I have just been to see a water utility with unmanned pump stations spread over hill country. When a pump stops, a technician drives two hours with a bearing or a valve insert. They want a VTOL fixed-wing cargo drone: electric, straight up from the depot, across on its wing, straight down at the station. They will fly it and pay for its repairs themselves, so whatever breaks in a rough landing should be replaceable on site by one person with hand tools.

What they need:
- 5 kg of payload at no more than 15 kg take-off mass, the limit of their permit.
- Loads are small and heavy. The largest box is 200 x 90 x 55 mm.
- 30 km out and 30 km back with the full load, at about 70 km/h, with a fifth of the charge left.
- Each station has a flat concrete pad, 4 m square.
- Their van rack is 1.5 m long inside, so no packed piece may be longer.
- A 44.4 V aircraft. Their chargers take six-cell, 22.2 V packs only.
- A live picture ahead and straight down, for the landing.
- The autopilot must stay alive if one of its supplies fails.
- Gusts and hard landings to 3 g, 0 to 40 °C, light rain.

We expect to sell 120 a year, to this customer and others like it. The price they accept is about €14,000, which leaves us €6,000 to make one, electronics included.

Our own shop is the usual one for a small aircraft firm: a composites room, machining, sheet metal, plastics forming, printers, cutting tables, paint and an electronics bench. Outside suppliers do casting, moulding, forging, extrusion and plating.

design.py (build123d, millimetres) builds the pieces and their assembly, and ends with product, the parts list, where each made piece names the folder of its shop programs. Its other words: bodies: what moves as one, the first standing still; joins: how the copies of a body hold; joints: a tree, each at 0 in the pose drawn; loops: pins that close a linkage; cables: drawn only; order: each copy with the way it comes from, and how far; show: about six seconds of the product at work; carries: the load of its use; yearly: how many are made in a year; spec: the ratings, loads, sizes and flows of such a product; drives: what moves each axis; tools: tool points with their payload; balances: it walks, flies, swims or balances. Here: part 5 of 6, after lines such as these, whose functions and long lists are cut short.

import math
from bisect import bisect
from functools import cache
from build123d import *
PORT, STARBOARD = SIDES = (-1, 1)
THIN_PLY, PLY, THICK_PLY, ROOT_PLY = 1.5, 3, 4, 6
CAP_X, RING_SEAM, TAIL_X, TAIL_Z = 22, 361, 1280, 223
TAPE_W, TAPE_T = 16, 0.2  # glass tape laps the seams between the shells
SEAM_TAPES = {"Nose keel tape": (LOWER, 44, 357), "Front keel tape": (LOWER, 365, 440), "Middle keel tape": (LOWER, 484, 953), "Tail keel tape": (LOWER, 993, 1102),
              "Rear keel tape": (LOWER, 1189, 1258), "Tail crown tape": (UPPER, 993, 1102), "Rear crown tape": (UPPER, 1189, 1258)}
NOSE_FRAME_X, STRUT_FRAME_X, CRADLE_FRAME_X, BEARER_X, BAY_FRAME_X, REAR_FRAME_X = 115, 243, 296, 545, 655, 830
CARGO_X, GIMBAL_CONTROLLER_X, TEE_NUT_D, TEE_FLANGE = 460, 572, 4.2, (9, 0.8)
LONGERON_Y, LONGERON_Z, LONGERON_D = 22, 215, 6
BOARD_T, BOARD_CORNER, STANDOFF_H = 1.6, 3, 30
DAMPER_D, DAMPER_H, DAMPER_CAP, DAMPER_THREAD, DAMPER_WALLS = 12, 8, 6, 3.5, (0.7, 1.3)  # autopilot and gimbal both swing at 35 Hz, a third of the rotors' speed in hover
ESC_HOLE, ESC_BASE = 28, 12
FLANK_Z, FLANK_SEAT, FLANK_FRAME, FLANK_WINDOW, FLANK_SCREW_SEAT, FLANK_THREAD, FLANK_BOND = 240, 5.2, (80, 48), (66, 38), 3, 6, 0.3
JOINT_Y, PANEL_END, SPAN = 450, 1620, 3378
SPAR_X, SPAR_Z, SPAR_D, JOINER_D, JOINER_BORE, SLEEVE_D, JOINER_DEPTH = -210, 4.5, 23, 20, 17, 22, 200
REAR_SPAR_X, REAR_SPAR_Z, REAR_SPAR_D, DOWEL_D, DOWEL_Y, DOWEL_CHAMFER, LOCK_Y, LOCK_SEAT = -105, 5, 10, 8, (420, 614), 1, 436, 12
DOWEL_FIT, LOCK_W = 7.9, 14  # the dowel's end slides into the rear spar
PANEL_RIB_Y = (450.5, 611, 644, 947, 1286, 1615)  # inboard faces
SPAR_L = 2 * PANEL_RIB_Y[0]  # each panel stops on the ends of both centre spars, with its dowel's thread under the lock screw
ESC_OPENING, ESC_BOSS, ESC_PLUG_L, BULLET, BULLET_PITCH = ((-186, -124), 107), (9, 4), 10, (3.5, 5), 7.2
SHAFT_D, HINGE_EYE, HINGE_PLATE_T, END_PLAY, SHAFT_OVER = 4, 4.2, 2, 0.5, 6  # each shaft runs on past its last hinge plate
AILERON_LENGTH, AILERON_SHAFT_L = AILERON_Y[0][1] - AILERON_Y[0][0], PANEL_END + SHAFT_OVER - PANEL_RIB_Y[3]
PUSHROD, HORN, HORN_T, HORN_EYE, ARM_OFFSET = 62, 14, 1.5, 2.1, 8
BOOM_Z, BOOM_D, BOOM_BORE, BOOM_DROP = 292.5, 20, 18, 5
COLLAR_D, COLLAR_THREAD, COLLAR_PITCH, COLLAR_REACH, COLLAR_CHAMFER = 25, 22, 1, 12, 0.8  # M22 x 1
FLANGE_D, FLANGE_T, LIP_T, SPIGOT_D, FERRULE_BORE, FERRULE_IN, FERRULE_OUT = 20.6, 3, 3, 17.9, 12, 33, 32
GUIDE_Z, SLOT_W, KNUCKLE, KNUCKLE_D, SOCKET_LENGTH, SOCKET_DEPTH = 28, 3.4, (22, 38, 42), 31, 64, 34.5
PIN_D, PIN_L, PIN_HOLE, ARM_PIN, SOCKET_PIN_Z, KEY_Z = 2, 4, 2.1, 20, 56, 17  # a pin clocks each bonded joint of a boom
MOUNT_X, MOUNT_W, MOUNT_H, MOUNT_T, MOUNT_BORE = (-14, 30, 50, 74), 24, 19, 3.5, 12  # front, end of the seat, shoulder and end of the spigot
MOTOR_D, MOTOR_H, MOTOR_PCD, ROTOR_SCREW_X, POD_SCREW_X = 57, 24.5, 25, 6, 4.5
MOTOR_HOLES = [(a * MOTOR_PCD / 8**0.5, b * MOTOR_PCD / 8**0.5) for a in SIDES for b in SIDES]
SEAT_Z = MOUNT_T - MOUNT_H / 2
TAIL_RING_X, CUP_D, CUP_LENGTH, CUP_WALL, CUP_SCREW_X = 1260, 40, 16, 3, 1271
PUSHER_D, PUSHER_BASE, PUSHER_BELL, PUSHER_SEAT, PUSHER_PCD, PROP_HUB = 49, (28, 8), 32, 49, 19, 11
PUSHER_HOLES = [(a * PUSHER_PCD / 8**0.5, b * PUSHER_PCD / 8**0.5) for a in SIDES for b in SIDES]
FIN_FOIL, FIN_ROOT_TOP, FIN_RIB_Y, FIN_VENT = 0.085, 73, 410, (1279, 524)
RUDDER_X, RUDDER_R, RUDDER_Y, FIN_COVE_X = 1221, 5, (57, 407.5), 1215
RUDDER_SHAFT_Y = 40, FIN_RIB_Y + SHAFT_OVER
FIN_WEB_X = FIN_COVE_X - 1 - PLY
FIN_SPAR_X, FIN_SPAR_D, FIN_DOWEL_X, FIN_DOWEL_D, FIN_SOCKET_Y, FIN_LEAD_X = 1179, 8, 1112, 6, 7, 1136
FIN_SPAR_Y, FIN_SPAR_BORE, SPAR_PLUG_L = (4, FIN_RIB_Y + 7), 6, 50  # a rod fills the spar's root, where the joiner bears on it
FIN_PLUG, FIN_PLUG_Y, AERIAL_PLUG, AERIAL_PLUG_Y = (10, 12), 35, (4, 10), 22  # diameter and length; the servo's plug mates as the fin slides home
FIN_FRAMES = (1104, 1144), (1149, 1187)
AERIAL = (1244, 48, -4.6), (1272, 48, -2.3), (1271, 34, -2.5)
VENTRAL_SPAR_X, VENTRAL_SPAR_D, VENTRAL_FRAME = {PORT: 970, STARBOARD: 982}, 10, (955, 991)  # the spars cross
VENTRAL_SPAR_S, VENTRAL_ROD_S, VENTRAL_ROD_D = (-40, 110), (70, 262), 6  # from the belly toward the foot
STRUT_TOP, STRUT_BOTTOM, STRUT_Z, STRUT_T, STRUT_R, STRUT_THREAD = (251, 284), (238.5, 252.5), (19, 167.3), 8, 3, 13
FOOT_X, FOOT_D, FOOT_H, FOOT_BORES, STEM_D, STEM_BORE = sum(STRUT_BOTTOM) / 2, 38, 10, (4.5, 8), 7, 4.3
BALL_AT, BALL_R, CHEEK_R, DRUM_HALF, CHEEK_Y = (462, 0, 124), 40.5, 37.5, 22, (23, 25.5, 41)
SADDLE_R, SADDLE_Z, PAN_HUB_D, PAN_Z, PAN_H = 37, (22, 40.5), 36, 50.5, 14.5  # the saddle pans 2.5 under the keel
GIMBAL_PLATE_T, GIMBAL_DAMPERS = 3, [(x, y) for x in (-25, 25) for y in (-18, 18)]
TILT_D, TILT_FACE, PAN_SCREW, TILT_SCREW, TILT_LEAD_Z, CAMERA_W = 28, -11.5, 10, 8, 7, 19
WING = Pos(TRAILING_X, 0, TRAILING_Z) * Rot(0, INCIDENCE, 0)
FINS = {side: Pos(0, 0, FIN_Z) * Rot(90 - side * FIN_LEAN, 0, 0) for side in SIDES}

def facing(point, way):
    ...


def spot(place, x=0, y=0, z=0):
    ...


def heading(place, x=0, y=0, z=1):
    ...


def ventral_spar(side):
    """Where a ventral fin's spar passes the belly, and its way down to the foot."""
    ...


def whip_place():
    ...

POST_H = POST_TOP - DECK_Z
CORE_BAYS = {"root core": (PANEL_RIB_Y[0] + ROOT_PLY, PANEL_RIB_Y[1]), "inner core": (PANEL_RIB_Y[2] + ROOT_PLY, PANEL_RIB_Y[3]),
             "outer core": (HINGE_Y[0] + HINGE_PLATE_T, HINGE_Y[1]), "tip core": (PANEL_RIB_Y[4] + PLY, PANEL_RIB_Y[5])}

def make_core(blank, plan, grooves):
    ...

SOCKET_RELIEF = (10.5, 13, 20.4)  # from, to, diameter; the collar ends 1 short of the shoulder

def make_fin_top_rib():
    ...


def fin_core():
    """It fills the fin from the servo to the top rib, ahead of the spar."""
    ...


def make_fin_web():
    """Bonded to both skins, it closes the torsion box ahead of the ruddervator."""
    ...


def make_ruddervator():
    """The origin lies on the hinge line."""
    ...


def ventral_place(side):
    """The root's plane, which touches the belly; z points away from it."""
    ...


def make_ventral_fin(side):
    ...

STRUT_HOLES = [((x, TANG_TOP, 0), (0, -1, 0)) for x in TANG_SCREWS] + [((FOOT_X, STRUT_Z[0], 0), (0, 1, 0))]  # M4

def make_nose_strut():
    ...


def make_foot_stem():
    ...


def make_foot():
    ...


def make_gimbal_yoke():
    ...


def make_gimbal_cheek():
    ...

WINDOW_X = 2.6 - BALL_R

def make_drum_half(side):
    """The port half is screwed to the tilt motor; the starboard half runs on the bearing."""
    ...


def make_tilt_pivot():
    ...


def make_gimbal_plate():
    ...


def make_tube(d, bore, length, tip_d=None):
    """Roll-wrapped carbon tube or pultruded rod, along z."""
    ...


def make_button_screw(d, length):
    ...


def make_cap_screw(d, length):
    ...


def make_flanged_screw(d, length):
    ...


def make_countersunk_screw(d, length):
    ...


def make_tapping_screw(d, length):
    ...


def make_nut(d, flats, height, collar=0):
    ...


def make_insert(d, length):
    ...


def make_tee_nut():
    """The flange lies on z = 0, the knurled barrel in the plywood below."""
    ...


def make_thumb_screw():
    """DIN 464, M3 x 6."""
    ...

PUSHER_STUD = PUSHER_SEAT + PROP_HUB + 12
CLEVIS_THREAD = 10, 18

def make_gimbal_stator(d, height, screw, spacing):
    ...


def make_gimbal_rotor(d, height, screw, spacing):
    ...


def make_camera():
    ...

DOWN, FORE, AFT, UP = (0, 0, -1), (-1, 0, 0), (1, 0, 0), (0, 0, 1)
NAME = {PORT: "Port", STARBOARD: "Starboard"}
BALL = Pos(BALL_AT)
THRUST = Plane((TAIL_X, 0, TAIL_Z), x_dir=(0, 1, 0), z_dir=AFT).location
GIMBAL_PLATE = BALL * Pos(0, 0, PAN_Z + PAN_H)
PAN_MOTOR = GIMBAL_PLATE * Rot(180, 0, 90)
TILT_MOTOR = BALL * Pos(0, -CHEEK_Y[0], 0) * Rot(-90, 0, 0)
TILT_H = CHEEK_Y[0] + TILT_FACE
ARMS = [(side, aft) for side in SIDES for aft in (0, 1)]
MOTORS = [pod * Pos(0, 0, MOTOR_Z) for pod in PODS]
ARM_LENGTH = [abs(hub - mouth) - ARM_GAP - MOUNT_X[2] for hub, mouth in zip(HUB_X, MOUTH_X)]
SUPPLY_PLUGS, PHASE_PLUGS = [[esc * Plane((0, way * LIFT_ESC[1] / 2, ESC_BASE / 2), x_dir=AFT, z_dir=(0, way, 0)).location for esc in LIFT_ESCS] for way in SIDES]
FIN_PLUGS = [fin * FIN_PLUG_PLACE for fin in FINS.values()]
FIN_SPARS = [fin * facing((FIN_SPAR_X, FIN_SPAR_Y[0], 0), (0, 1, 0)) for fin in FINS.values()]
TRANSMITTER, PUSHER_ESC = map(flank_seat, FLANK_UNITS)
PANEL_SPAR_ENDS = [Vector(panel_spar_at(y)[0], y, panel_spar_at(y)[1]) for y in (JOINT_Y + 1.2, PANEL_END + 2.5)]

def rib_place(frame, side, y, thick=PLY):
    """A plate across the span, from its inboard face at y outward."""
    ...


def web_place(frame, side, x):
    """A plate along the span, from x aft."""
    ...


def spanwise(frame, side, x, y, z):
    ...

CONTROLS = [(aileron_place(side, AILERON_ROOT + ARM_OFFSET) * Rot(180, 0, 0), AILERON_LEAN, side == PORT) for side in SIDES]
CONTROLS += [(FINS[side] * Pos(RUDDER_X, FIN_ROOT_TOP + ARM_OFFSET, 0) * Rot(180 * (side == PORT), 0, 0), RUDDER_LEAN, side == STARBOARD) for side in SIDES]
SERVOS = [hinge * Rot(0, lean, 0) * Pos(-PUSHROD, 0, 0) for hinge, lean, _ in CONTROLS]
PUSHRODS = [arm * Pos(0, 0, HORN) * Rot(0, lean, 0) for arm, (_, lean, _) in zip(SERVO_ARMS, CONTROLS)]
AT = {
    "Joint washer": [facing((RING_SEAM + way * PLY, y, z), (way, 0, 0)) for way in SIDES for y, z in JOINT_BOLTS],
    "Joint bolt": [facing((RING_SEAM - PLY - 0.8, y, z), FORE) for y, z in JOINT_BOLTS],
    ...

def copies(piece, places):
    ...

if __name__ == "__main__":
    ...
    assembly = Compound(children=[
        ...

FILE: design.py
        *copies(make_tube(AERIAL_PLUG[0], 0, AERIAL_PLUG[1]), [spanwise(fin, STARBOARD, AERIAL[0][0], AERIAL_PLUG_Y, 0) for fin in FINS.values()]),  # Aerial plug
        *copies(make_tube(FIN_SPAR_D, FIN_SPAR_BORE, FIN_SPAR_Y[1] - FIN_SPAR_Y[0]), FIN_SPARS),  # Fin spar
        *copies(make_tube(FIN_SPAR_BORE - 0.05, 0, SPAR_PLUG_L), FIN_SPARS),  # Fin spar plug
        *copies(make_tube(FIN_DOWEL_D, 4, FIN_ROOT_TOP - FIN_SOCKET_Y), [spanwise(fin, STARBOARD, FIN_DOWEL_X, FIN_SOCKET_Y, 0) for fin in FINS.values()]),  # Fin dowel
        *copies(make_core(*fin_core()), FINS.values()),  # Fin core
        *copies(make_fin_top_rib(), [rib_place(fin, STARBOARD, FIN_RIB_Y) for fin in FINS.values()]),  # Fin top rib
        *copies(make_fin_web(), [web_place(fin, STARBOARD, FIN_WEB_X) for fin in FINS.values()]),  # Fin web
        *copies(make_ruddervator(), [fin * Pos(RUDDER_X, 0, 0) for fin in FINS.values()]),  # Ruddervator
        *copies(make_tube(SHAFT_D, 0, RUDDER_SHAFT_Y[1] - RUDDER_SHAFT_Y[0]), [spanwise(fin, STARBOARD, RUDDER_X, RUDDER_SHAFT_Y[0], 0) for fin in FINS.values()]),  # Ruddervator shaft

        ventral_place(PORT) * make_ventral_fin(PORT),  # Port ventral fin-1
        ventral_place(STARBOARD) * make_ventral_fin(STARBOARD),  # Starboard ventral fin-1
        *copies(make_tube(VENTRAL_SPAR_D, VENTRAL_ROD_D, VENTRAL_SPAR_S[1] - VENTRAL_SPAR_S[0]), [facing(root + way * VENTRAL_SPAR_S[0], way) for root, way in map(ventral_spar, SIDES)]),  # Ventral spar
        *copies(make_tube(VENTRAL_ROD_D - 0.05, 0, VENTRAL_ROD_S[1] - VENTRAL_ROD_S[0]), [facing(root + way * VENTRAL_ROD_S[0], way) for root, way in map(ventral_spar, SIDES)]),  # Ventral rod
        Plane.XZ.location * make_nose_strut(),  # Nose strut-1
        Pos(FOOT_X, 0, FOOT_H) * make_foot_stem(),  # Foot stem-1
        Pos(FOOT_X, 0, 0) * make_foot(),  # Foot-1

        GIMBAL_PLATE * make_gimbal_plate(),  # Gimbal plate-1
        PAN_MOTOR * make_gimbal_stator(35, PAN_H, 3, PAN_SCREW),  # Pan stator-1
        PAN_MOTOR * make_gimbal_rotor(35, PAN_H, 3, PAN_SCREW),  # Pan rotor-1
        BALL * make_gimbal_yoke(),  # Gimbal yoke-1
        *copies(make_gimbal_cheek(), [BALL * facing((0, side * CHEEK_Y[1], 0), (0, side, 0)) for side in SIDES]),  # Gimbal cheek
        TILT_MOTOR * make_gimbal_stator(TILT_D, TILT_H, 2.5, TILT_SCREW),  # Tilt stator-1
        TILT_MOTOR * make_gimbal_rotor(TILT_D, TILT_H, 2.5, TILT_SCREW),  # Tilt rotor-1
        BALL * make_drum_half(PORT),  # Port drum half-1
        BALL * make_drum_half(STARBOARD),  # Starboard drum half-1
        BALL * make_camera(),  # Camera-1
        BALL * facing((WINDOW_X, 0, 0), AFT) * make_tube(22, 0, 1.5),  # Camera window-1
        BALL * facing((0, DRUM_HALF - 5, 0), (0, 1, 0)) * make_tube(16, 11, 5),  # Tilt bearing outer ring-1
        BALL * facing((0, DRUM_HALF - 5, 0), (0, 1, 0)) * make_tube(10.6, 8, 5),  # Tilt bearing inner ring-1
        BALL * facing((0, CHEEK_Y[1], 0), (0, -1, 0)) * make_tilt_pivot(),  # Tilt pivot-1

        *copies(make_tube(9, 4.3, 0.8), AT["Joint washer"]),  # Joint washer
        *copies(make_button_screw(4, 14), AT["Joint bolt"]),  # Joint bolt
        *copies(make_nut(4, 7, 3.2, 1.8), AT["Joint nut"]),  # Joint nut
        *copies(make_tee_nut(), AT["Tee nut"]),  # Tee nut
        *copies(make_button_screw(3, 6), AT["Damper screw"]),  # Damper screw
        *copies(make_button_screw(3, 6), AT["Power screw"]),  # Power screw
        *copies(make_thumb_screw(), AT["Stop screw"]),  # Stop screw
        *copies(make_button_screw(3, 8), AT["Controller screw"]),  # Controller screw
        *copies(make_button_screw(3, 20), AT["Lift controller screw"]),  # Lift controller screw
        *copies(make_button_screw(3, 6), AT["Pan stator screw"]),  # Pan stator screw
        *copies(make_button_screw(3, 8), AT["Pan rotor screw"]),  # Pan rotor screw
        *copies(make_button_screw(2.5, 6), AT["Tilt stator screw"]),  # Tilt stator screw
        *copies(make_countersunk_screw(2.5, 5), AT["Tilt rotor screw"]),  # Tilt rotor screw
        *copies(make_button_screw(4, 16), AT["Strut screw"]),  # Strut screw
        *copies(make_cap_screw(4, 25), AT["Foot screw"]),  # Foot screw
        *copies(make_button_screw(3, 10), AT["Door screw"]),  # Door screw
        *copies(make_button_screw(3, 10), AT["Hatch screw"]),  # Hatch screw
        *copies(make_tube(4, 0, 10), AT["Hatch pin"]),  # Hatch pin
        *copies(make_cap_screw(4, 16), AT["Wing bolt"]),  # Wing bolt
        *copies(make_insert(4, 8), AT["Pylon insert"]),  # Pylon insert
        *copies(make_tapping_screw(2.2, 6.5), AT["Pylon screw"]),  # Pylon screw
        *copies(make_tube(PIN_D, 0, PIN_L), AT["Boom pin"]),  # Boom pin
        *copies(make_tapping_screw(2.2, 6.5), AT["Belly screw"]),  # Belly screw
        *copies(make_button_screw(3, 10), AT["Leg screw"]),  # Leg screw
        *copies(make_button_screw(3, 10), AT["Lock screw"]),  # Lock screw
        *copies(make_flanged_screw(3, 5), AT["Guide screw"]),  # Guide screw
        *copies(make_countersunk_screw(3, 10), AT["Motor screw"]),  # Motor screw
        *copies(make_button_screw(3, 5), AT["Pod screw"]),  # Pod screw
        *copies(make_button_screw(3, 10), AT["Rotor screw"]),  # Rotor screw
        *copies(make_cap_screw(3, 8), AT["Pusher screw"]),  # Pusher screw
        *copies(make_button_screw(3, 8), AT["Cup screw"]),  # Cup screw
        *copies(make_tube(16, 8.4, 1.6), AT["Propeller washer"]),  # Propeller washer
        *copies(make_nut(8, 13, 6.8, 2.4), AT["Propeller nut"]),  # Propeller nut
        *copies(make_tapping_screw(2.2, 6.5), AT["Servo screw"]),  # Servo screw
        *copies(make_tapping_screw(2.2, 6.5), AT["Cover screw"]),  # Cover screw
        *copies(make_tube(2, 0, 6), AT["Clevis pin"]),  # Clevis pin
        *copies(make_nut(2, 4, 1.6), AT["Clevis nut"]),  # Clevis nut
        *copies(make_tapping_screw(2.2, 6.5), AT["Root screw"]),  # Root screw
        *copies(make_tapping_screw(2.2, 6.5), AT["Heel screw"]),  # Heel screw
        *copies(make_button_screw(3, 10), AT["Latch screw"]),  # Latch screw
        *copies(make_button_screw(3, 8), AT["Keel screw"]),  # Keel screw
        *copies(make_insert(3, 5), AT["Insert"]),  # Insert
    ])


# ================================================================ the product

def made(names, material, finish, **more):
    return {name: {"folder": name.lower().replace(" ", "_"), "material": material, "finish": finish, **more} for name in names}


def sided(*names):
    return [f"{NAME[side]} {name}" for name in names for side in SIDES]


def bought(what, material, finish, grams, **more):
    return {"bought": what, "material": material, "finish": finish, "grams": grams, **more}


def carbon(what, d, bore, length, finish="black plastic"):
    return bought(f"carbon fibre {what} {d:g} x {bore:g}, {length:.0f} long" if bore else f"carbon fibre {what} {d:g}, {length:.0f} long", "carbon fibre", finish, round(1.55e-3 * math.pi / 4 * (d * d - bore * bore) * length, 1))


def thread(d, start, end, male=False, pitch=None):
    return {"male": male, "d": d, "pitch": pitch or {2: 0.4, 2.5: 0.45, 3: 0.5, 4: 0.7, 8: 1.25}[d], "from": list(start), "to": list(end)}


def tapped(d, places, z0, z1):
    return [thread(d, (x, y, z0), (x, y, z1)) for x, y in places]


def pair(spacing):
    return [(-spacing, 0), (spacing, 0)]


PANEL_RIBS = [f"Panel rib {letter}" for letter in "ABCEGJ"]
LIFT_MOTOR = "brushless outrunner motor 5014, 260 KV, 12S, 45 A peak"
PUSHER_MOTOR = "brushless outrunner motor 4120, 230 KV, 12S, 50 A peak"
SERVO = "slim wing servo 30 x 10 x 30, metal gears, 7.4 V, 1 N m"
PAN_UNIT = "gimbal motor 35 x 14.5, 12 V, with magnetic encoder and slip ring"
TILT_UNIT = "gimbal motor 28 x 11.5, 12 V, with magnetic encoder"
FIN_SOCKET = "round keyed four-pole panel socket, 5 A, in a floating neoprene boot"
FLANK_THREADS = tapped(3, [(0, side * ESC_HOLE) for side in SIDES], 0, -FLANK_THREAD)
STUD = thread(3, (0, 0, 0), (0, 0, -6), True)
WHITE, BLACK = "white plastic", "black plastic"

pieces = {
    **made([*sided("nose shell", "body shell", "upper skin", "lower skin", "fin inner skin", "fin outer skin"), "Battery hatch", "Wing fairing",
            "Centre upper skin", "Centre lower skin", "Aileron skin"], "ASA", WHITE),
    **made([*sided("wing tip", "fin root", "ventral fin"), "Avionics hatch", "Cargo door", "Nose cap", "Pitot mast", "Aerial blister", "Aileron cap", "Servo cover", "Pylon", "Pod body", "Pod tip",
            "Controller cover", "Ruddervator", "Gimbal yoke", "Gimbal cheek", "Transmitter frame", "Controller frame"], "ASA", WHITE),
    **made(sided("fin latch"), "ASA", "#a8a8a8 plastic"),
    **made(sided("drum half"), "ASA", "#77797c plastic"),
    **made(["Ventral frame", "Front fin frame", "Rear fin frame", "Tail ring", *sided("joiner block"), "Front bolt block", "Rear bolt block", "Lock block", "Servo frame", "Cargo stop"], "ASA", "dark grey plastic"),
    **made(["Centre core", *sided(*CORE_BAYS), "Fin core"], "foam", "#cfdbe6 plastic"),
    **made(["Hatch gasket", "Pack pad"], "foam", "black rubber"),
    **made(["Door lug", "Lamp holder", "Hatch boss", "Hatch post"], "PETG", "dark grey plastic"),
    **made(["Nose frame", "Strut frame", "Cradle frame", "Nose joint frame", "Body joint frame", "Floor bearer", "Bay frame", "Rear frame", "Battery floor", "Sensor shelf", "Cargo floor",
            "Avionics floor", "Avionics sill", "Wing deck", "Hatch rib", "Autopilot tray", "Centre rib", "Spar tie", "Controller tray", *PANEL_RIBS, "Aileron web",
            "Outer aileron web", "Deck beam", "Bay ceiling", "Fin top rib", "Fin web"], "plywood", "plywood"),
    **made(["Hinge plate"], "phenolic laminate", "#1f6b55 plastic"),
    **made(["Horn"], "phenolic laminate", BLACK),
    **made(["Foot"], "acetal (POM)", BLACK),
    **made(["Foot stem", "Tilt pivot", "Bolt bush", "Strut socket", "Lead clamp"], "aluminium 6061-T6", "aluminium"),
    **made(["Fin joiner"], "aluminium 6061-T6", "black anodised"),
    **made(["Middle tube"], "aluminium 6061-T6", "white paint"),
    **made(["Wing post"], "aluminium 6061-T6", "aluminium", threads=tapped(4, [(0, 0)], POST_H, -2)),
    **made(["Panel dowel"], "aluminium 6061-T6", "aluminium", threads=[thread(3, (0, -DOWEL_FIT / 2, LOCK_Y - DOWEL_Y[0]), (0, DOWEL_FIT / 2, LOCK_Y - DOWEL_Y[0]))]),
    **made(["Gimbal plate"], "aluminium 6061-T6", "aluminium", threads=tapped(3, GIMBAL_DAMPERS, 0, GIMBAL_PLATE_T)),
    **made(["Motor mount"], "aluminium 6061-T6", "aluminium", threads=tapped(3, pair(POD_SCREW_X), -MOUNT_H / 2, SEAT_Z)),
    **made(["Boom socket"], "aluminium 7075-T6", "white paint", threads=[thread(COLLAR_THREAD, (0, 0, 0), (0, 0, SOCKET_RELIEF[0]), True, COLLAR_PITCH)]),
    **made(["Arm ferrule"], "aluminium 7075-T6", "black anodised", threads=[thread(3, (side * BOOM_BORE / 2, 0, GUIDE_Z), (side * FERRULE_BORE / 2, 0, GUIDE_Z)) for side in SIDES]),
    **made(["Front collar", "Rear collar"], "aluminium 6061-T6", "black anodised", threads=[thread(COLLAR_THREAD, (0, 0, COLLAR_REACH), (0, 0, -0.5), False, COLLAR_PITCH)]),
    **made(["Pusher cup"], "aluminium 6061-T6", "black anodised", threads=[thread(3, (0, side * 20, CUP_SCREW_X - TAIL_X), (0, side * 17, CUP_SCREW_X - TAIL_X)) for side in SIDES]),
    **made(["Nose strut"], "aluminium 6061-T6", "black anodised", threads=[thread(4, start, Vector(start) + Vector(way) * STRUT_THREAD) for start, way in STRUT_HOLES]),
    **made(["Power board"], "FR4", "green plastic"),

    "Longeron": carbon("tube", LONGERON_D, 4, FIN_FRAMES[1][1] - REAR_FRAME_X),
    "Centre spar": carbon("tube", SPAR_D, JOINER_D, SPAR_L),
    "Rear spar": carbon("tube, with two screw holes,", REAR_SPAR_D, DOWEL_D, SPAR_L),
    "Panel spar": bought("tapered carbon fibre tube 18 to 9, wall 1.5, 1174 long", "carbon fibre", BLACK, 103),
    "Joiner sleeve": carbon("tube", SLEEVE_D, JOINER_D, JOINER_DEPTH),
    "Joiner": carbon("tube, ground,", JOINER_D, JOINER_BORE, 2 * JOINER_DEPTH),
    "Aileron shaft": carbon("rod", SHAFT_D, 0, AILERON_SHAFT_L),
    "Front arm": carbon("tube, with two pin holes,", BOOM_D, BOOM_BORE, ARM_LENGTH[0], "white paint"),
    "Rear arm": carbon("tube, with two pin holes,", BOOM_D, BOOM_BORE, ARM_LENGTH[1], "white paint"),
    "Fin spar": carbon("tube", FIN_SPAR_D, FIN_SPAR_BORE, FIN_SPAR_Y[1] - FIN_SPAR_Y[0]),
    "Fin spar plug": carbon("rod", FIN_SPAR_BORE, 0, SPAR_PLUG_L),
    "Fin dowel": carbon("tube", FIN_DOWEL_D, 4, FIN_ROOT_TOP - FIN_SOCKET_Y),
    "Ruddervator shaft": carbon("rod", SHAFT_D, 0, RUDDER_SHAFT_Y[1] - RUDDER_SHAFT_Y[0]),
    "Ventral spar": carbon("tube", VENTRAL_SPAR_D, VENTRAL_ROD_D, VENTRAL_SPAR_S[1] - VENTRAL_SPAR_S[0]),
    "Ventral rod": carbon("rod", VENTRAL_ROD_D, 0, VENTRAL_ROD_S[1] - VENTRAL_ROD_S[0]),
    **{name: bought(f"glass seam tape {TAPE_W} wide, {x1 - x0} long", "glass fabric", "white fabric", round(1.8e-3 * TAPE_W * TAPE_T * (x1 - x0), 1)) for name, (_, x0, x1) in SEAM_TAPES.items()},
    "Aileron tape": bought("glass seam tape 13 wide, 295 long", "glass fabric", "white fabric", 1.4),

    "Lift motor base": bought(LIFT_MOTOR, "aluminium", "black anodised", 25, threads=tapped(3, MOTOR_HOLES, 0, 6)),
    "Lift motor windings": bought(LIFT_MOTOR, "copper on silicon steel", "copper", 100),
    "Lift motor bell": bought(LIFT_MOTOR, "aluminium and steel", "black anodised", 80, threads=tapped(3, pair(ROTOR_SCREW_X), MOTOR_H, MOTOR_H - 5.2)),
    "Clockwise rotor": bought("carbon propeller 17 x 5.8 inch, clockwise", "carbon fibre", "#38383a plastic", 27),
    "Anticlockwise rotor": bought("carbon propeller 17 x 5.8 inch, anticlockwise", "carbon fibre", "#38383a plastic", 27),
    "Pusher motor base": bought(PUSHER_MOTOR, "aluminium", "black anodised", 30, threads=tapped(3, PUSHER_HOLES, 0, 6)),
    "Pusher motor windings": bought(PUSHER_MOTOR, "copper on silicon steel", "copper", 145),
    "Pusher motor bell": bought(PUSHER_MOTOR, "aluminium and steel", "black anodised", 115, threads=[thread(8, (0, 0, PUSHER_SEAT + 8), (0, 0, PUSHER_STUD), True)]),
    "Pusher propeller": bought("carbon pusher propeller 15 x 10 inch", "carbon fibre", "#38383a plastic", 32),
    "Lift controller": bought("brushless speed controller 60 A, 12S, with heat sink and sockets", "aluminium", "black anodised", 50),
    "Pusher controller": bought("brushless speed controller 80 A, 12S, with heat sink", "aluminium", "black anodised", 75, threads=FLANK_THREADS),
    "Servo": bought(SERVO, "aluminium", "#8c1c28 paint", 20),
    "Servo arm": bought(SERVO, "PA6", "red plastic", 3),
    "Clevis": bought("clevis M2", "PA6", BLACK, 0.5, threads=[thread(2, (CLEVIS_THREAD[1], 0, 0), (CLEVIS_THREAD[0], 0, 0))]),
    "Pushrod": bought("threaded pushrod M2 x 40", "stainless steel", "blackened steel", 1, threads=[thread(2, (0, 0, 0), (0, 0, PUSHROD - 22), True)]),
    "Pan stator": bought(PAN_UNIT, "aluminium and copper", "black anodised", 34, threads=tapped(3, pair(PAN_SCREW), 0, 4.2)),
    "Pan rotor": bought(PAN_UNIT, "aluminium and steel", "black anodised", 22, threads=tapped(3, pair(PAN_SCREW), PAN_H, PAN_H - 4.3)),
    "Tilt stator": bought(TILT_UNIT, "aluminium and copper", "black anodised", 17, threads=tapped(2.5, pair(TILT_SCREW), 0, 4.2)),
    "Tilt rotor": bought(TILT_UNIT, "aluminium and steel", "black anodised", 11, threads=tapped(2.5, pair(TILT_SCREW), TILT_H, TILT_H - 4.3)),
    "Tilt bearing outer ring": {"bought": "BEARING 688"},
    "Tilt bearing inner ring": {"bought": "BEARING 688"},
    "Camera": bought("camera module 19 x 19 with lens and inertial sensor, 12 V 3 W", "aluminium and glass", "black anodised", 24),
    "Camera window": bought("coated glass window 22 x 1.5", "glass", "clear", 1.4),
    "Nose camera": bought("fixed camera module 14 x 14 x 19 with lens, 12 V 1 W", "aluminium and glass", "black anodised", 6),
    "Gimbal controller": bought("two-axis gimbal controller 12 V", "FR4", "green plastic", 12),

    "Battery": bought("semi-solid lithium-ion pack 6S, 22.2 V 16 Ah, 10 C and 15 C for 30 s, with protection board, thermistor, two-pole lead and balance socket", "lithium cells", "#2a3f78 plastic", 1400),
    "Fuse link": bought("bolt-down MIDI fuse 200 A 58 V in a covered holder", "PA6", BLACK, 35),
    "Battery strap": bought("hook-and-loop battery strap 20 x 400", "fabric", "black fabric", 7),
    "Cargo strap": bought("hook-and-loop strap 20 x 500, with a buckle", "fabric", "black fabric", 9),
    "Main socket": bought("keyed two-pole anti-spark socket QS8 with a screw-on foot, 110 A and 300 A at peak", "PA6", BLACK, 22),
    "Main plug": bought("keyed two-pole anti-spark plug QS8, 110 A and 300 A at peak", "PA6", BLACK, 18),
    "Supply plug": bought("keyed two-pole plug with two signal pins, XT60 type, 30 A and 60 A at peak", "PA6", "yellow plastic", 4),
    "Phase plug": bought("keyed three-pole plug housing for latching crimp contacts", "PA6", "yellow plastic", 2),
    "Phase contact": bought("latching crimp contact with a 3.5 mm bullet, 14 AWG, 30 A and 60 A at peak", "brass", "brass", 1),
    "Motor plug": bought("round keyed three-pole plug, 3.5 mm bullets, 60 A", "PA6", "yellow plastic", 3),
    "Motor socket": bought("round keyed three-pole socket, 3.5 mm bullets, 60 A", "PA6", "yellow plastic", 3),
    "Servo regulator": bought("switching servo regulator 12S to 7.4 V, 10 A and 15 A at peak", "aluminium", "black anodised", 28),
    "Video transmitter": bought("video transmitter with two camera inputs switched from the ground, recorder and heat sink, 12 V 6 W", "aluminium", "black anodised", 42, threads=FLANK_THREADS),
    "Autopilot": bought("autopilot with gyroscopes, accelerometers, barometer and two diode-joined power inputs, 5 V 2 W", "aluminium", "#d86a1c paint", 42),
    "Satellite receiver": bought("satellite receiver with compass, 5 V 0.5 W", "ABS", BLACK, 18),
    "Airspeed sensor": bought("differential pressure sensor, 5 V", "ABS", BLACK, 4),
    "Radio": bought("telemetry and control radio, 5 V 3 W", "aluminium", "aluminium", 26),
    "Pitot tube": bought("pitot-static tube 3 x 34", "aluminium", "aluminium", 0.5),
    "Pitot hose": bought("PVC hose 3 x 1.5, 75 long", "PVC", "grey rubber", 0.5),
    "Static hose": bought("PVC hose 3 x 1.5, 82 long", "PVC", "grey rubber", 0.5),
    "Belly aerial": bought("whip aerial 2.5 x 50", "PA6", "grey plastic", 1),
    "Aerial cap": bought("end cap 2.5 x 5", "PVC", BLACK, 0.1),
    "Aerial plug": bought("push-on coaxial plug and socket, MMCX type", "brass", "brass", 0.8),
    **{name: bought(f"angled whip aerial 2.4 GHz, {name.split()[0].lower()} hand", "PA6", BLACK, 1) for name in sided("fin aerial")},
    "Status lamp": {"bought": "LED 5", "finish": "#2f8f7a plastic"},
    "Arming switch": bought("latching push switch 12, sealed, 5 V", "aluminium", "red plastic", 6),
    "Green plug": bought("keyed six-pole plug and socket, MPX type", "PA6", "#2fa860 plastic", 3),
    "Red plug": bought("keyed two-pole plug and socket, T type", "PA6", "#c0283c plastic", 3),
    "Root plug": bought("keyed four-pole panel plug, 5 A", "PA6", BLACK, 2),
    "Root socket": bought("keyed four-pole panel socket, 5 A", "PA6", BLACK, 2),
    "Fin plug": bought("round keyed four-pole panel plug, 5 A", "PA6", BLACK, 1.5),
    "Fin socket": bought(FIN_SOCKET, "PA6", BLACK, 1.5),
    "Fin socket boot": bought(FIN_SOCKET, "rubber CR", "black rubber", 0.6),
    "Arm plug": bought("flanged three-pole plug, 3.5 mm bullets, 60 A", "PA6", "yellow plastic", 4),
    "Arm socket": bought("round three-pole socket, 3.5 mm bullets, 60 A", "PA6", "yellow plastic", 3),
    "Collar ring": {"bought": "ORING 20x1"},
    **{name: bought(f"hollow silicone ball mount 12 x 8, 50 Shore A, {rate} N/mm, M3 stud and tapped hole", "silicone", "black rubber", 1.3,
                    threads=[thread(3, (0, 0, 0), (0, 0, -4), True), thread(3, (0, 0, DAMPER_H), (0, 0, DAMPER_H - DAMPER_THREAD))]) for name, rate in (("Damper", 0.7), ("Gimbal damper", 2.5))},
    "Stop screw": bought("knurled thumb screw M3 x 6, DIN 464", "stainless steel", "stainless steel", 3.4, threads=[STUD]),
    "Standoff": bought("male-female hexagon standoff M3 x 30 + 6, aluminium", "aluminium", "aluminium", 2.1, threads=[STUD, *tapped(3, [(0, 0)], STANDOFF_H, STANDOFF_H - 6)]),
    "Board spacer": bought("male-female hexagon standoff M3 x 6 + 6, aluminium", "aluminium", "aluminium", 0.4, threads=[STUD, *tapped(3, [(0, 0)], 6, 1)]),
    "Tee nut": bought("tee nut M3 for 3 mm plywood, knurled barrel, flange 9", "mild steel", "zinc steel", 0.5, threads=tapped(3, [(0, 0)], -PLY, TEE_FLANGE[1])),
    "Guide screw": bought("flanged button head screw M3 x 5, ISO 7380-2, class 10.9", "steel", "blackened steel", 0.6, threads=[thread(3, (0, 0, 0), (0, 0, -5), True)]),
    "Clevis pin": bought("grooved pin 2 x 6, ISO 8740", "stainless steel", "stainless steel", 0.15),

    **{name: {"bought": size} for size, names in {
        "ISO7380 M2.5x6": ["Tilt stator screw"], "ISO10642 M2.5x5": ["Tilt rotor screw"], "ISO10642 M3x10": ["Motor screw"],
        "ISO7380 M3x6": ["Damper screw", "Pan stator screw", "Power screw"], "ISO7380 M3x8": ["Pan rotor screw", "Cup screw", "Controller screw"],
        "ISO7380 M3x10": ["Door screw", "Hatch screw", "Lock screw"], "ISO7380 M3x20": ["Lift controller screw"], "ISO4762 M3x8": ["Pusher screw"],
        "ISO7380 M4x14": ["Joint bolt"], "ISO7380 M4x16": ["Strut screw"], "ISO4762 M4x16": ["Wing bolt"], "ISO4762 M4x25": ["Foot screw"],
        "ISO4032 M2": ["Clevis nut"], "ISO7089 M4": ["Joint washer"], "ISO10511 M4": ["Joint nut"], "ISO7089 M8": ["Propeller washer"], "ISO7040 M8": ["Propeller nut"], "ISO2338 4x10": ["Hatch pin"],
        "ISO2338 2x4": ["Boom pin"], "TAPPING 2.2x6.5": ["Servo screw", "Cover screw"], "INSERT M3x5": ["Insert"], "INSERT M4x8": ["Pylon insert"]}.items() for name in names},
    **{name: {"bought": f"ISO7380 M3x{length}", "finish": "stainless steel"} for name, length in (("Pod screw", 5), ("Latch screw", 10), ("Keel screw", 8), ("Leg screw", 10))},
    "Rotor screw": {"bought": "ISO7380 M3x10", "finish": "blackened steel"},
    "Root screw": {"bought": "TAPPING 2.2x6.5", "finish": "#7a1428 paint"},
    **{name: {"bought": "TAPPING 2.2x6.5", "finish": "blackened steel"} for name in ("Heel screw", "Pylon screw", "Belly screw")},
}


def each(name, *numbers):
    """The copies of a piece with these numbers, or its only one."""
    return [f"{name}-{k}" for k in numbers or (1,)]


def first(*names):
    return [f"{name}-1" for name in names]


def share(name, k, count):
    """The k-th set of count copies, from 0."""
    return each(name, *range(k * count + 1, (k + 1) * count + 1))


def put(names, way=UP, travel=40, **more):
    return {"put": [names] if isinstance(names, str) else names, "from": list(Vector(way)), "travel": travel, **more}


def moved(name, *path):
    return {"put": [name], "path": [list(Vector(move)) for move in path]}


def driven_in(names, travel=20):
    """Each fastener goes in along its own axis."""
    return [put(name, heading(AT[name.rpartition("-")[0]][int(name.rpartition("-")[2]) - 1]), travel) for name in names]


def group(name, *steps_aside):
    return {"group": name, "steps": list(steps_aside)}


def joined(how, one, *others):
    return [[one, other, how] for other in others]


def hinge(name, on, moves, place, axis, limits=None):
    return {"name": name, "type": "hinge", "on": on, "moves": moves, "at": list(place.position), "axis": list(heading(place, *axis)), **({"range": list(limits)} if limits else {})}


def nutted(name, host, *numbers):
    """A plywood piece with its tee nuts driven in."""
    joins.extend(joined("press", host, *each("Tee nut", *numbers)))
    return group(name, {"put": [host]}, *driven_in(each("Tee nut", *numbers)))


# Screws into metal go in with thread locker
bodies, joints, loops, drives, joins, order = {"frame": []}, [], [], [], [], []

# ---- Skeleton of the fuselage, with what it carries
STOP_NUTS = each("Tee nut", *range(21, 27))
order += [
    {"put": ["Cargo floor-1"]}, *driven_in(STOP_NUTS), put("Body joint frame-1", FORE), put("Floor bearer-1", DOWN), put(each("Deck beam", 1, 2), AFT), put("Bay ceiling-1", DOWN), put("Bay frame-1", AFT),
    put("Servo regulator-1", AFT),
    group("deck", {"put": ["Wing deck-1"]}, put(share("Wing post", 0, 4), DOWN)),
    group("pan drive", {"put": ["Gimbal plate-1"]}, put(first("Pan stator", "Pan rotor"), DOWN), *driven_in(share("Pan stator screw", 0, 2)), put(share("Gimbal damper", 0, 4))),
    put("@pan drive", DOWN, 60), *driven_in(share("Damper screw", 1, 4)), put("Gimbal controller-1", DOWN, 60), *({"put": [strap], "in_place": "threaded"} for strap in each("Cargo strap", 1, 2)),
    nutted("avionics floor", "Avionics floor-1", 9, 10, 11, 12), put("@avionics floor", AFT), put("Rear frame-1", AFT), put("Radio-1", UP, 60), put(share("Board spacer", 0, 4), UP, 120),
    *(step for k in (1, 2) for step in (group(f"door lug {k}", {"put": each("Door lug", k)}, *driven_in(each("Insert", k))), put(f"@door lug {k}", (0, 1, 0)))),
    moved("@deck", (6, 0, 0), (0, 0, 60)),
    nutted("nose joint frame", "Nose joint frame-1", *range(15, 21)), put("@nose joint frame", FORE),
    *driven_in(share("Joint washer", 0, 8)), *driven_in(share("Joint bolt", 0, 4)), *driven_in(share("Joint nut", 0, 4)),
    put(["Fuse link-1", *each("Main socket", 1, 2)], FORE), *driven_in(share("Power screw", 0, 6)),
    put("Battery floor-1", FORE), put(first("Strut frame", "Cradle frame"), DOWN, 130), put("Strut socket-1", DOWN), put("Nose frame-1", FORE), put("Sensor shelf-1", FORE),
    group("hatch post", {"put": ["Hatch post-1"]}, *driven_in(each("Insert", 3))), put("@hatch post", UP, 60),
    put("Airspeed sensor-1", FORE, 60), put(first("Pitot hose", "Static hose"), FORE),
    put(each("Longeron", 1, 2), AFT),
    nutted("sill", "Avionics sill-1", 13, 14), moved("@sill", (6, 0, 0), (0, 0, 60)),
    group("ventral frame", {"put": ["Ventral frame-1"]}, *driven_in(each("Insert", 9, 10))), put("@ventral frame", AFT, 260),
    group("front fin frame", {"put": ["Front fin frame-1"]}, *(put([f"Fin socket-{k + 1}", f"Fin socket boot-{k + 1}"], heading(plug)) for k, plug in enumerate(FIN_PLUGS))), put("@front fin frame", AFT, 100),
    group("fin frame", {"put": ["Rear fin frame-1"]}, *driven_in(each("Insert", 4, 5, 6)), put("Fin joiner-1", AFT)), put("@fin frame", AFT, 50),
    put("Port nose shell-1", (0, -1, 0), 120), put("Port body shell-1", (0, -1, 0), 120), put(first(*SEAM_TAPES), (0, 1, 0), 100),
    group("nose cap", {"put": ["Nose cap-1"]}, put("Nose camera-1", AFT)), put("@nose cap", (0, 1, 0), 100), put(first("Tail ring", "Lamp holder"), (0, 1, 0), 100), put("Status lamp-1", DOWN, 12),
    group("starboard shell", {"put": ["Starboard body shell-1"]}, put(first("Transmitter frame", "Controller frame"), (0, -1, 0), 80)),
    put("Starboard nose shell-1", (0, 1, 0), 120), put("@starboard shell", (0, 1, 0), 120), put("Arming switch-1", (0, 1, 0)),
    put("Pitot mast-1", DOWN), put("Pitot tube-1", FORE), put("Aerial blister-1", DOWN), *(put(name, heading(whip_place()), 70) for name in first("Belly aerial", "Aerial cap")),
    *driven_in([*each("Keel screw"), *share("Belly screw", 0, 6)]), moved("Satellite receiver-1", (0, 0, 5), (75, 0, 0), (0, 0, 100)),
    put("Nose strut-1", DOWN), *driven_in(share("Strut screw", 0, 2), 140), put("Foot stem-1", DOWN), put("Foot-1", DOWN), *driven_in(each("Foot screw"), 30),
    # through the avionics hatch
    moved("Video transmitter-1", heading(TRANSMITTER) * -50, (0, 0, 110)), moved("Pusher controller-1", heading(PUSHER_ESC) * -14, (0, -38, 0), (0, 0, 100)), *driven_in(share("Controller screw", 0, 4)),
    moved("Power board-1", (0, 0, 10), (4.5, 0, 0), (0, 0, 120)), put(share("Standoff", 0, 4), UP, 120), put(share("Damper", 0, 4), UP, 90),
    moved("Autopilot tray-1", (0, 0, 5), (-18, 0, 0), (0, 0, 80)), *driven_in(share("Damper screw", 0, 4), 80), put("Autopilot-1", UP, 80), put("Hatch gasket-1"),
]
joins += joined("glue", "Cargo floor-1", *first("Body joint frame", "Floor bearer", "Bay frame", "Gimbal controller"))
joins += joined("glue", "Wing deck-1", *first("Body joint frame", "Bay frame"), *share("Wing post", 0, 4))
for beam in each("Deck beam", 1, 2):
    joins += joined("glue", beam, *first("Body joint frame", "Bay frame", "Wing deck", "Bay ceiling"))
joins += joined("press", "Cargo floor-1", *STOP_NUTS) + joined("glue", "Cargo floor-1", *each("Cargo strap", 1, 2))
joins += joined("glue", "Bay frame-1", "Servo regulator-1") + joined("glue", "Starboard body shell-1", *first("Transmitter frame", "Controller frame"))
joins += joined("glue", "Avionics floor-1", *first("Bay frame", "Rear frame")) + joined("glue", "Rear frame-1", "Radio-1") + joined("glue", "Autopilot tray-1", "Autopilot-1")
joins += joined("glue", "Avionics sill-1", *first("Bay frame", "Rear frame", "Hatch gasket")) + joined("press", "Airspeed sensor-1", *first("Pitot hose", "Static hose"))
joins += joined("glue", "Door lug-1", "Body joint frame-1") + joined("glue", "Door lug-2", "Bay frame-1")
joins += joined("glue", "Battery floor-1", *first("Nose joint frame", "Cradle frame", "Strut frame", "Nose frame", "Strut socket"))
joins += joined("glue", "Strut socket-1", *first("Strut frame", "Cradle frame"))
joins += joined("glue", "Nose frame-1", *first("Sensor shelf", "Hatch post")) + joined("glue", "Sensor shelf-1", *first("Satellite receiver", "Airspeed sensor"))
joins += [[insert, host, "press"] for insert, host in zip(share("Insert", 0, 10), [*each("Door lug", 1, 2), "Hatch post-1", *first("Rear fin frame") * 3, *first(*sided("fin root")), *first("Ventral frame") * 2])]
for longeron in each("Longeron", 1, 2):
    joins += joined("glue", longeron, *first("Rear frame", "Ventral frame", "Front fin frame", "Rear fin frame"))
for shell in first(*sided("nose shell")):
    joins += joined("glue", shell, *first("Nose frame", "Strut frame", "Cradle frame", "Nose joint frame", "Nose cap", "Pitot mast", "Lamp holder"))
for shell in first(*sided("body shell")):
    joins += joined("glue", shell, *first("Body joint frame", "Floor bearer", "Bay frame", "Rear frame", "Cargo floor", "Avionics floor", "Avionics sill", "Wing deck", "Ventral frame",
                                          "Front fin frame", "Rear fin frame", "Tail ring", "Aerial blister"))
joins += [[*first(*sided(shell)), "glue"] for shell in ("nose shell", "body shell")]
joins += [[tape, shell, "glue"] for tape in first(*SEAM_TAPES) for shell in first(*sided("nose shell" if "Nose" in tape else "body shell"))]
joins += joined("glue", "Front fin frame-1", *each("Fin socket boot", 1, 2)) + joined("glue", "Rear fin frame-1", "Fin joiner-1") + joined("glue", "Belly aerial-1", "Aerial cap-1")
joins += [["Nose cap-1", "Nose camera-1", "glue"], ["Lamp holder-1", "Status lamp-1", "glue"], *joined("glue", "Pitot mast-1", *first("Pitot tube", "Pitot hose", "Static hose")), ["Aerial blister-1", "Belly aerial-1", "glue"], ["Starboard body shell-1", "Arming switch-1", "glue"]]

for k, side in enumerate(SIDES):
    fin, spar, way = f"{NAME[side]} ventral fin-1", f"Ventral spar-{k + 1}", ventral_spar(side)[1]
    order += [group(f"leg {k + 1}", {"put": [spar]}, put(f"Ventral rod-{k + 1}", way, 50), put(fin, way, 280)), put(f"@leg {k + 1}", way, 60), *driven_in(each("Leg screw", k + 1))]
    joins += joined("glue", spar, fin) + joined("glue", f"Ventral rod-{k + 1}", spar, fin)

# ---- Pusher
order += [group("pusher", {"put": ["Pusher cup-1"]}, put(first("Pusher motor base", "Pusher motor windings", "Pusher motor bell"), AFT), *driven_in(share("Pusher screw", 0, 4))),
          put("@pusher", AFT), *driven_in(each("Cup screw", 1, 2))]
bodies["pusher"] = first("Pusher motor bell", "Pusher propeller", "Propeller washer", "Propeller nut")
joints.append(hinge("pusher", "frame", "pusher", THRUST * Pos(0, 0, 20), UP))
drives.append({"joint": "pusher", "by": first("Pusher motor base", "Pusher motor bell"), "rated": 0.9, "peak": 1.8, "speed": 48000})

# ---- Control surfaces: servo, arm, pushrod and horn
SURFACES = [f"{NAME[side].lower()} {what}" for what in ("aileron", "ruddervator") for side in SIDES]


def servo_steps(k):
    out = heading(SERVOS[k])
    return group(f"servo {k + 1}", {"put": each("Servo frame", k + 1)}, put([f"Servo-{k + 1}", f"Servo arm-{k + 1}"], out), *driven_in(share("Servo screw", k, 2)))


def linkage_steps(k):
    out, clevises, nuts = heading(SERVOS[k]), share("Clevis", k, 2), share("Clevis nut", k, 2)
    return [put(f"Servo cover-{k + 1}", out), *driven_in(share("Cover screw", k, 2)),
            group(f"pushrod {k + 1}", {"put": each("Pushrod", k + 1)},
                  *(put(end, heading(PUSHRODS[k], way, 0, 0)) for ends in (nuts, clevises) for end, way in zip(ends, SIDES))),
            put(f"@pushrod {k + 1}", out), *driven_in(share("Clevis pin", k, 2), 10)]


for k, (name, (place, *_)) in enumerate(zip(SURFACES, CONTROLS)):
    limit = 20 if k < 2 else 25
    surface = [*share("Aileron skin", k, 4), *share("Aileron cap", k, 4), *share("Aileron tape", k, 2), f"Aileron shaft-{k + 1}"] if k < 2 else [f"Ruddervator-{k - 1}", f"Ruddervator shaft-{k - 1}"]
    bodies[name] = [*surface, f"Horn-{k + 1}"]
    bodies[f"{name} servo arm"] = each("Servo arm", k + 1)
    bodies[f"{name} pushrod"] = [f"Pushrod-{k + 1}", *share("Clevis", k, 2), *share("Clevis pin", k, 2), *share("Clevis nut", k, 2)]
    joints += [hinge(name, "frame", name, place, (0, 1, 0), (-limit, limit)), hinge(f"{name} servo arm", "frame", f"{name} servo arm", SERVOS[k], (0, 1, 0)),
               hinge(f"{name} pushrod", f"{name} servo arm", f"{name} pushrod", PUSHRODS[k], (0, 1, 0))]
    loops.append({"between": [f"{name} pushrod", name], "at": list(spot(place, z=HORN)), "axis": list(heading(place, 0, 1, 0))})
    drives.append({"joint": name, "by": [f"Servo-{k + 1}", f"Servo arm-{k + 1}"], "rated": 0.6, "peak": 1, "speed": 400})
    joins += [[pin, clevis, "press"] for pin, clevis in zip(share("Clevis pin", k, 2), share("Clevis", k, 2))]

# ---- V-tail
for k, side in enumerate(SIDES):
    n, along, inward = k + 1, heading(FINS[side], 0, 1, 0), heading(FINS[side], z=side)
    root, inner, outer, aerial, latch = first(*(f"{NAME[side]} fin {what}" for what in ("root", "inner skin", "outer skin", "aerial", "latch")))
    order += [group(f"fin {n}", {"put": [root]}, *driven_in(each("Insert", 7 + k)), put([f"Fin spar-{n}", f"Fin dowel-{n}", f"Fin plug-{n}"], along, 80),
                    put([f"Fin spar plug-{n}", f"Aerial plug-{n}"], -along, 60),
                    servo_steps(2 + k), put(f"@servo {3 + k}", inward), put([f"Fin core-{n}", f"Fin web-{n}"], inward),
                    group(f"ruddervator {n}", {"put": each("Ruddervator", n)}, put(f"Horn-{3 + k}", inward), put(f"Ruddervator shaft-{n}", along, 390)), put(f"@ruddervator {n}", along, 390),
                    put(f"Hinge plate-{7 + k}", along), put(f"Fin top rib-{n}", along), put(inner, inward), put(outer, -inward), put(aerial, -inward),
                    *driven_in([f"Root screw-{n}", f"Heel screw-{n}"]), *linkage_steps(2 + k)),
              put(f"@fin {n}", along, 70), put(latch, (0, side, 0)), *driven_in(share("Latch screw", k, 2))]
    joins += joined("glue", root, f"Fin spar-{n}", f"Fin dowel-{n}", f"Fin plug-{n}", f"Aerial plug-{n}", f"Servo frame-{3 + k}", f"Fin web-{n}", inner, outer, aerial) + [[inner, outer, "glue"]]
    joins += joined("glue", f"Fin spar-{n}", f"Fin spar plug-{n}") + joined("glue", f"Fin core-{n}", f"Fin top rib-{n}", inner, outer) + joined("glue", f"Fin web-{n}", inner, outer)
    joins += joined("glue", f"Fin top rib-{n}", f"Hinge plate-{7 + k}", inner, outer)  # the rib slides on the spar
    joins += joined("glue", f"Ruddervator-{n}", f"Ruddervator shaft-{n}", f"Horn-{3 + k}") + [[f"Fin web-{n}", f"Hinge plate-{7 + k}", "glue"]]

# ---- Centre wing
OUT = {side: Vector(0, side, 0) for side in SIDES}
WING_UP = heading(WING)
centre = [{"put": ["Centre spar-1"]}, put("Spar tie-1", OUT[PORT], 460), put("Rear spar-1", OUT[PORT], 460), put("Spar tie-2", OUT[STARBOARD], 460)]
for k, side in enumerate(SIDES):
    n = k + 1
    inner, outer = ([f"{block} bolt block-{number}" for block in ("Front", "Rear")] for number in (n, n + 2))
    centre += [put(inner, OUT[side], 460), *(put(f"Centre {what}-{n + 2 * bay}", OUT[side], 430 - 117 * bay) for bay in (0, 1) for what in ("rib", "core")), put(f"Centre rib-{n + 4}", OUT[side], 200),
               nutted(f"controller tray {n}", f"Controller tray-{n}", *range(4 * k + 1, 4 * k + 5)), put(f"@controller tray {n}", OUT[side], 190), put(f"Centre core-{n + 4}", OUT[side], 190),
               put(f"Centre rib-{n + 6}", OUT[side], 80), put(outer, OUT[side], 80), put(f"Spar tie-{n + 2}", OUT[side], 60), *(put(name, OUT[side]) for name in (f"Lock block-{n}", f"Centre rib-{n + 8}", f"Root socket-{n}")),
               put(f"Joiner-{n}", OUT[side], 220)]
    joins += joined("glue", f"Controller tray-{n}", *each("Centre rib", n + 4, n + 6)) + joined("glue", f"Centre rib-{n + 8}", f"Root socket-{n}")
    joins += joined("glue", "Rear spar-1", f"Lock block-{n}") + joined("glue", f"Spar tie-{n}", *inner) + joined("glue", f"Spar tie-{n + 2}", *outer)
centre += [put(share("Bolt bush", 0, 8)), put("Centre lower skin-1", -WING_UP), put("Centre upper skin-1", WING_UP), put(share("Green plug", 0, 4), -WING_UP), put(each("Red plug", 1, 2), -WING_UP),
           put("Wing fairing-1")]
for k, core in enumerate(share("Centre core", 0, 6)):
    joins += joined("glue", core, *each("Centre rib", k + 1, k + 3), *first("Centre upper skin", "Centre lower skin"))
joins += [[bush, f"{('Front', 'Rear')[k % 2]} bolt block-{k // 2 + 1}", "glue"] for k, bush in enumerate(share("Bolt bush", 0, 8))]
joins += [[spar, tie, "glue"] for spar in first("Centre spar", "Rear spar") for tie in share("Spar tie", 0, 4)]
joins += [[spar, rib, "glue"] for spar in first("Centre spar", "Rear spar") for rib in each("Centre rib", 1, 2)]  # the other ribs slide on the spars
joins += joined("glue", "Centre spar-1", *share("Front bolt block", 0, 4), *each("Joiner", 1, 2)) + joined("glue", "Rear spar-1", *share("Rear bolt block", 0, 4))
joins += joined("glue", "Centre upper skin-1", "Centre lower skin-1", "Wing fairing-1", *share("Centre rib", 0, 10))
joins += joined("glue", "Centre lower skin-1", *share("Centre rib", 0, 10), *share("Green plug", 0, 4))
joins += [[f"Red plug-{k + 1}", green, "glue"] for k in (0, 1) for green in share("Green plug", k, 2)]
order += [group("centre wing", *centre), put("@centre wing", UP, 60), *driven_in(share("Wing bolt", 0, 4), 40)]

# ---- Booms and lift drives
ROTORS = ["Clockwise rotor-1", "Anticlockwise rotor-1", "Anticlockwise rotor-2", "Clockwise rotor-2"]
LIFTS = [f"{('front', 'rear')[aft]} {NAME[side].lower()} rotor" for side, aft in ARMS]
for k, side in enumerate(SIDES):
    n, sockets, plugs, inserts, pins = k + 1, share("Boom socket", k, 2), share("Arm plug", k, 2), share("Pylon insert", k, 2), share("Boom pin", k, 8)[::4]
    order += [group(f"middle piece {n}", {"put": each("Middle tube", n)}, *(put(end, way) for ends in (sockets, plugs) for end, way in zip(ends, (FORE, AFT))),
                    put(f"Pylon-{n}"), *driven_in([*pins, *inserts, f"Pylon screw-{n}"])),
              put(f"@middle piece {n}", DOWN), *driven_in(share("Wing bolt", 2 + k, 2), 40)]
    joins += joined("glue", f"Middle tube-{n}", f"Pylon-{n}", *sockets) + joined("press", f"Pylon-{n}", *inserts) + [[*ends, "glue"] for held in (plugs, pins) for ends in zip(sockets, held)]

# The phase leads are threaded through each middle piece with their contacts bare. Their housings go on next, and pass the slot in the wing as the boom is bolted on
order.append(put(share("Lift controller", 0, 4), -WING_UP))
for k, (supply, phases) in enumerate(zip(SUPPLY_PLUGS, PHASE_PLUGS)):
    n, contacts = k + 1, share("Phase contact", k, 3)
    order += [group(f"phase plug {n}", {"put": each("Phase plug", n)}, put(contacts, heading(phases))),
              *(moved(name, heading(plug) * (BULLET[1] + 1), -WING_UP * 40) for name, plug in ((f"Supply plug-{n}", supply), (f"@phase plug {n}", phases)))]
    joins += joined("press", f"Phase plug-{n}", *contacts) + joined("press", f"Lift controller-{n}", f"Supply plug-{n}", *contacts)
order += [put(each("Controller cover", 1, 2), -WING_UP), *driven_in(share("Lift controller screw", 0, 8), 30)]

for k, (side, aft) in enumerate(ARMS):
    n, out, end = k + 1, Vector(AFT if aft else FORE), ("Front", "Rear")[aft]
    tube, collar, (_, key, *pins) = f"{end} arm-{k // 2 + 1}", f"{end} collar-{k // 2 + 1}", share("Boom pin", k, 4)
    order += [group(f"arm {n}", {"put": each("Arm ferrule", n)}, put(f"Arm socket-{n}", -out), *driven_in([key]),
                    group(f"collar {n}", {"put": [collar]}, put(f"Collar ring-{n}", out)), put(f"@collar {n}", out, 60), put(tube, out), put(f"Pod body-{n}", out, 60),
                    group(f"lift motor {n}", {"put": each("Motor mount", n)}, put(f"Motor socket-{n}", -out), moved(f"Motor plug-{n}", out * (BULLET[1] + 1), heading(MOTORS[k]) * 30),
                          put(f"Lead clamp-{n}", heading(MOTORS[k])), put([f"Lift motor {what}-{n}" for what in ("base", "windings", "bell")], heading(MOTORS[k])), *driven_in(share("Motor screw", k, 4))),
                    put(f"@lift motor {n}", out, 80), *driven_in(pins), put(f"Pod tip-{n}", out, 60), *driven_in(share("Pod screw", k, 2))),
              put(f"@arm {n}", out, 50), *driven_in(share("Guide screw", k, 2))]
    joins += joined("glue", tube, f"Arm ferrule-{n}", f"Motor mount-{n}") + joined("glue", f"Arm ferrule-{n}", f"Arm socket-{n}", key, pins[0])
    joins += joined("glue", f"Motor mount-{n}", f"Motor socket-{n}", pins[1]) + joined("press", f"Motor socket-{n}", f"Motor plug-{n}")
    bodies[LIFTS[k]] = [f"Lift motor bell-{n}", ROTORS[k], *share("Rotor screw", k, 2)]
    joints.append(hinge(LIFTS[k], "frame", LIFTS[k], MOTORS[k] * Pos(0, 0, 10), UP))
    drives.append({"joint": LIFTS[k], "by": [f"Lift motor base-{n}", f"Lift motor bell-{n}"], "rated": 0.9, "peak": 1.6, "speed": 46800})

# ---- Outer panels
for k, side in enumerate(SIDES):
    n, out = k + 1, OUT[side]
    swept = PANEL_SPAR_ENDS[1] - PANEL_SPAR_ENDS[0]
    ribs, plates, webs = [f"{rib}-{n}" for rib in PANEL_RIBS], share("Hinge plate", k, 3), [f"Aileron web-{n}", f"Outer aileron web-{n}"]
    cores, block = first(*(f"{NAME[side]} {bay}" for bay in CORE_BAYS)), f"{NAME[side]} joiner block-1"
    threaded = sorted([*zip(PANEL_RIB_Y, ribs), *((y0, core) for (y0, _), core in zip(CORE_BAYS.values(), cores)), (PANEL_RIB_Y[1] + PLY, block)])
    ailerons = []
    for length in (2 * k, 2 * k + 1):
        caps, halves, tape, horn = share("Aileron cap", length, 2), share("Aileron skin", length, 2), f"Aileron tape-{length + 1}", each("Horn", n) * (length == 2 * k)
        ailerons += [group(f"aileron {length + 1}", {"put": caps[:1]}, *(put(name, heading(CONTROLS[k][0])) for name in horn), put(halves[0], WING_UP), put([caps[1], tape], -WING_UP),
                           put(halves[1], -WING_UP)),
                     put(f"@aileron {length + 1}", AFT, 70)]
        joins += [[*halves, "glue"], *joined("glue", tape, *halves), *joined("glue", caps[0], *horn), *(join for cap in caps for join in joined("glue", cap, *halves))]
    upper, lower, tip = first(*(f"{NAME[side]} {what}" for what in ("upper skin", "lower skin", "wing tip")))
    order += [group(f"panel {n}", {"put": each("Panel spar", n)}, *(put(name, heading(WING, swept.X, side * swept.Y, swept.Z).normalized(), PANEL_END + 20 - y) for y, name in threaded),
                    put(f"Joiner sleeve-{n}", -out, 220), put(f"Panel dowel-{n}", -out, 180), put(f"Root plug-{n}", -out), put(webs, WING_UP), put(plates, WING_UP),
                    servo_steps(k), put(f"@servo {n}", -WING_UP), *ailerons, put(f"Aileron shaft-{n}", out, 690), put(lower, -WING_UP), put(upper, WING_UP), put(tip, out), *linkage_steps(k)),
              put(f"@panel {n}", out, 220), *driven_in(each("Lock screw", n))]
    joins += joined("glue", f"Panel spar-{n}", block, *ribs[:3]) + joined("glue", f"Aileron shaft-{n}", *share("Aileron cap", k, 4)[1:3])  # the outer ribs and caps slide on spar and shaft
    joins += joined("glue", upper, lower, tip, *ribs, *cores, *webs) + joined("glue", lower, tip, *ribs, *cores, *webs)
    joins += joined("glue", f"Joiner sleeve-{n}", block, *ribs[:3]) + joined("glue", block, *ribs[1:3]) + joined("glue", f"Panel dowel-{n}", *ribs[:2]) + [[ribs[0], f"Root plug-{n}", "glue"]]
    joins += joined("glue", cores[0], *ribs[:2]) + joined("glue", cores[1], *ribs[2:4]) + joined("glue", cores[3], *ribs[4:])
    joins += joined("glue", webs[0], cores[2], *plates[:2]) + joined("glue", webs[1], cores[3], *ribs[4:], *plates[1:])
    joins += joined("glue", ribs[3], plates[0], f"Servo frame-{n}") + joined("glue", plates[1], ribs[4]) + joined("glue", ribs[-1], plates[2], tip) + [[plates[2], tip, "glue"]]

# ---- Camera gimbal
drum = first(*sided("drum half"))
order += [put("Gimbal yoke-1", DOWN), *driven_in(each("Pan rotor screw", 1, 2), 100),
          group("drum", {"put": drum[:1]}, put(first("Tilt stator", "Tilt rotor"), OUT[PORT]), *driven_in(each("Tilt rotor screw", 1, 2)), put("Camera-1", OUT[STARBOARD]),
                put("Camera window-1", OUT[STARBOARD]), put(drum[1], OUT[STARBOARD]), put(first("Tilt bearing outer ring", "Tilt bearing inner ring"), OUT[STARBOARD])),
          put("@drum", DOWN, 85), *driven_in(each("Tilt stator screw", 1, 2)), put("Tilt pivot-1", OUT[STARBOARD]), *(put(f"Gimbal cheek-{k + 1}", OUT[side]) for k, side in enumerate(SIDES))]
joins += joined("glue", drum[0], drum[1], "Camera-1", "Camera window-1") + joined("glue", "Gimbal yoke-1", "Tilt pivot-1", *each("Gimbal cheek", 1, 2))
joins += [[drum[1], "Tilt bearing outer ring-1", "glue"], ["Tilt pivot-1", "Tilt bearing inner ring-1", "glue"]]
bodies["camera yoke"] = [*first("Pan rotor", "Gimbal yoke", "Tilt stator", "Tilt pivot", "Tilt bearing inner ring"), *(c for name in ("Gimbal cheek", "Pan rotor screw", "Tilt stator screw") for c in each(name, 1, 2))]
bodies["camera drum"] = [*drum, *first("Tilt rotor", "Camera", "Camera window", "Tilt bearing outer ring"), *each("Tilt rotor screw", 1, 2)]
joints += [hinge("camera pan", "frame", "camera yoke", PAN_MOTOR * Pos(0, 0, 5), DOWN, (-290, 290)), hinge("camera tilt", "camera yoke", "camera drum", BALL, (0, -1, 0), (-45, 125))]
drives += [{"joint": "camera pan", "by": first("Pan stator", "Pan rotor"), "rated": 0.06, "peak": 0.1, "speed": 90},
           {"joint": "camera tilt", "by": first("Tilt stator", "Tilt rotor"), "rated": 0.03, "peak": 0.05, "speed": 90}]

# ---- Batteries, covers and propellers
order += [group("port pack", {"put": ["Battery-1"]}, put("Pack pad-1", OUT[STARBOARD])), *(moved(pack, (35.5, 0, 0), (0, 0, 160)) for pack in ("@port pack", "Battery-2")),
          *({"put": [strap], "in_place": "wound"} for strap in each("Battery strap", 1, 2)), put(each("Main plug", 1, 2)),
          moved("Cargo stop-1", (0, 0, 6), (0, 140, 0)), *(moved(screw, (0, 0, 26), (0, 140, 0)) for screw in each("Stop screw", 1, 2)),
          put("Avionics hatch-1"),
          group("hatch", {"put": ["Battery hatch-1"]}, put(first("Hatch rib", "Hatch boss"), DOWN), *driven_in(each("Hatch pin", 1, 2))), moved("@hatch", (-7.5, 0, 0), (0, 0, 60)),
          *driven_in(share("Hatch screw", 0, 3), 40), put("Cargo door-1", OUT[STARBOARD]), *driven_in(each("Door screw", 1, 2)),
          *(put(rotor, heading(motor)) for rotor, motor in zip(ROTORS, MOTORS)), *driven_in(share("Rotor screw", 0, 8)), put("Pusher propeller-1", AFT), *driven_in(first("Propeller washer", "Propeller nut"))]
joins += joined("glue", "Battery hatch-1", *first("Hatch rib", "Hatch boss")) + joined("glue", "Hatch rib-1", *each("Hatch pin", 1, 2)) + joined("glue", "Pack pad-1", "Battery-1")
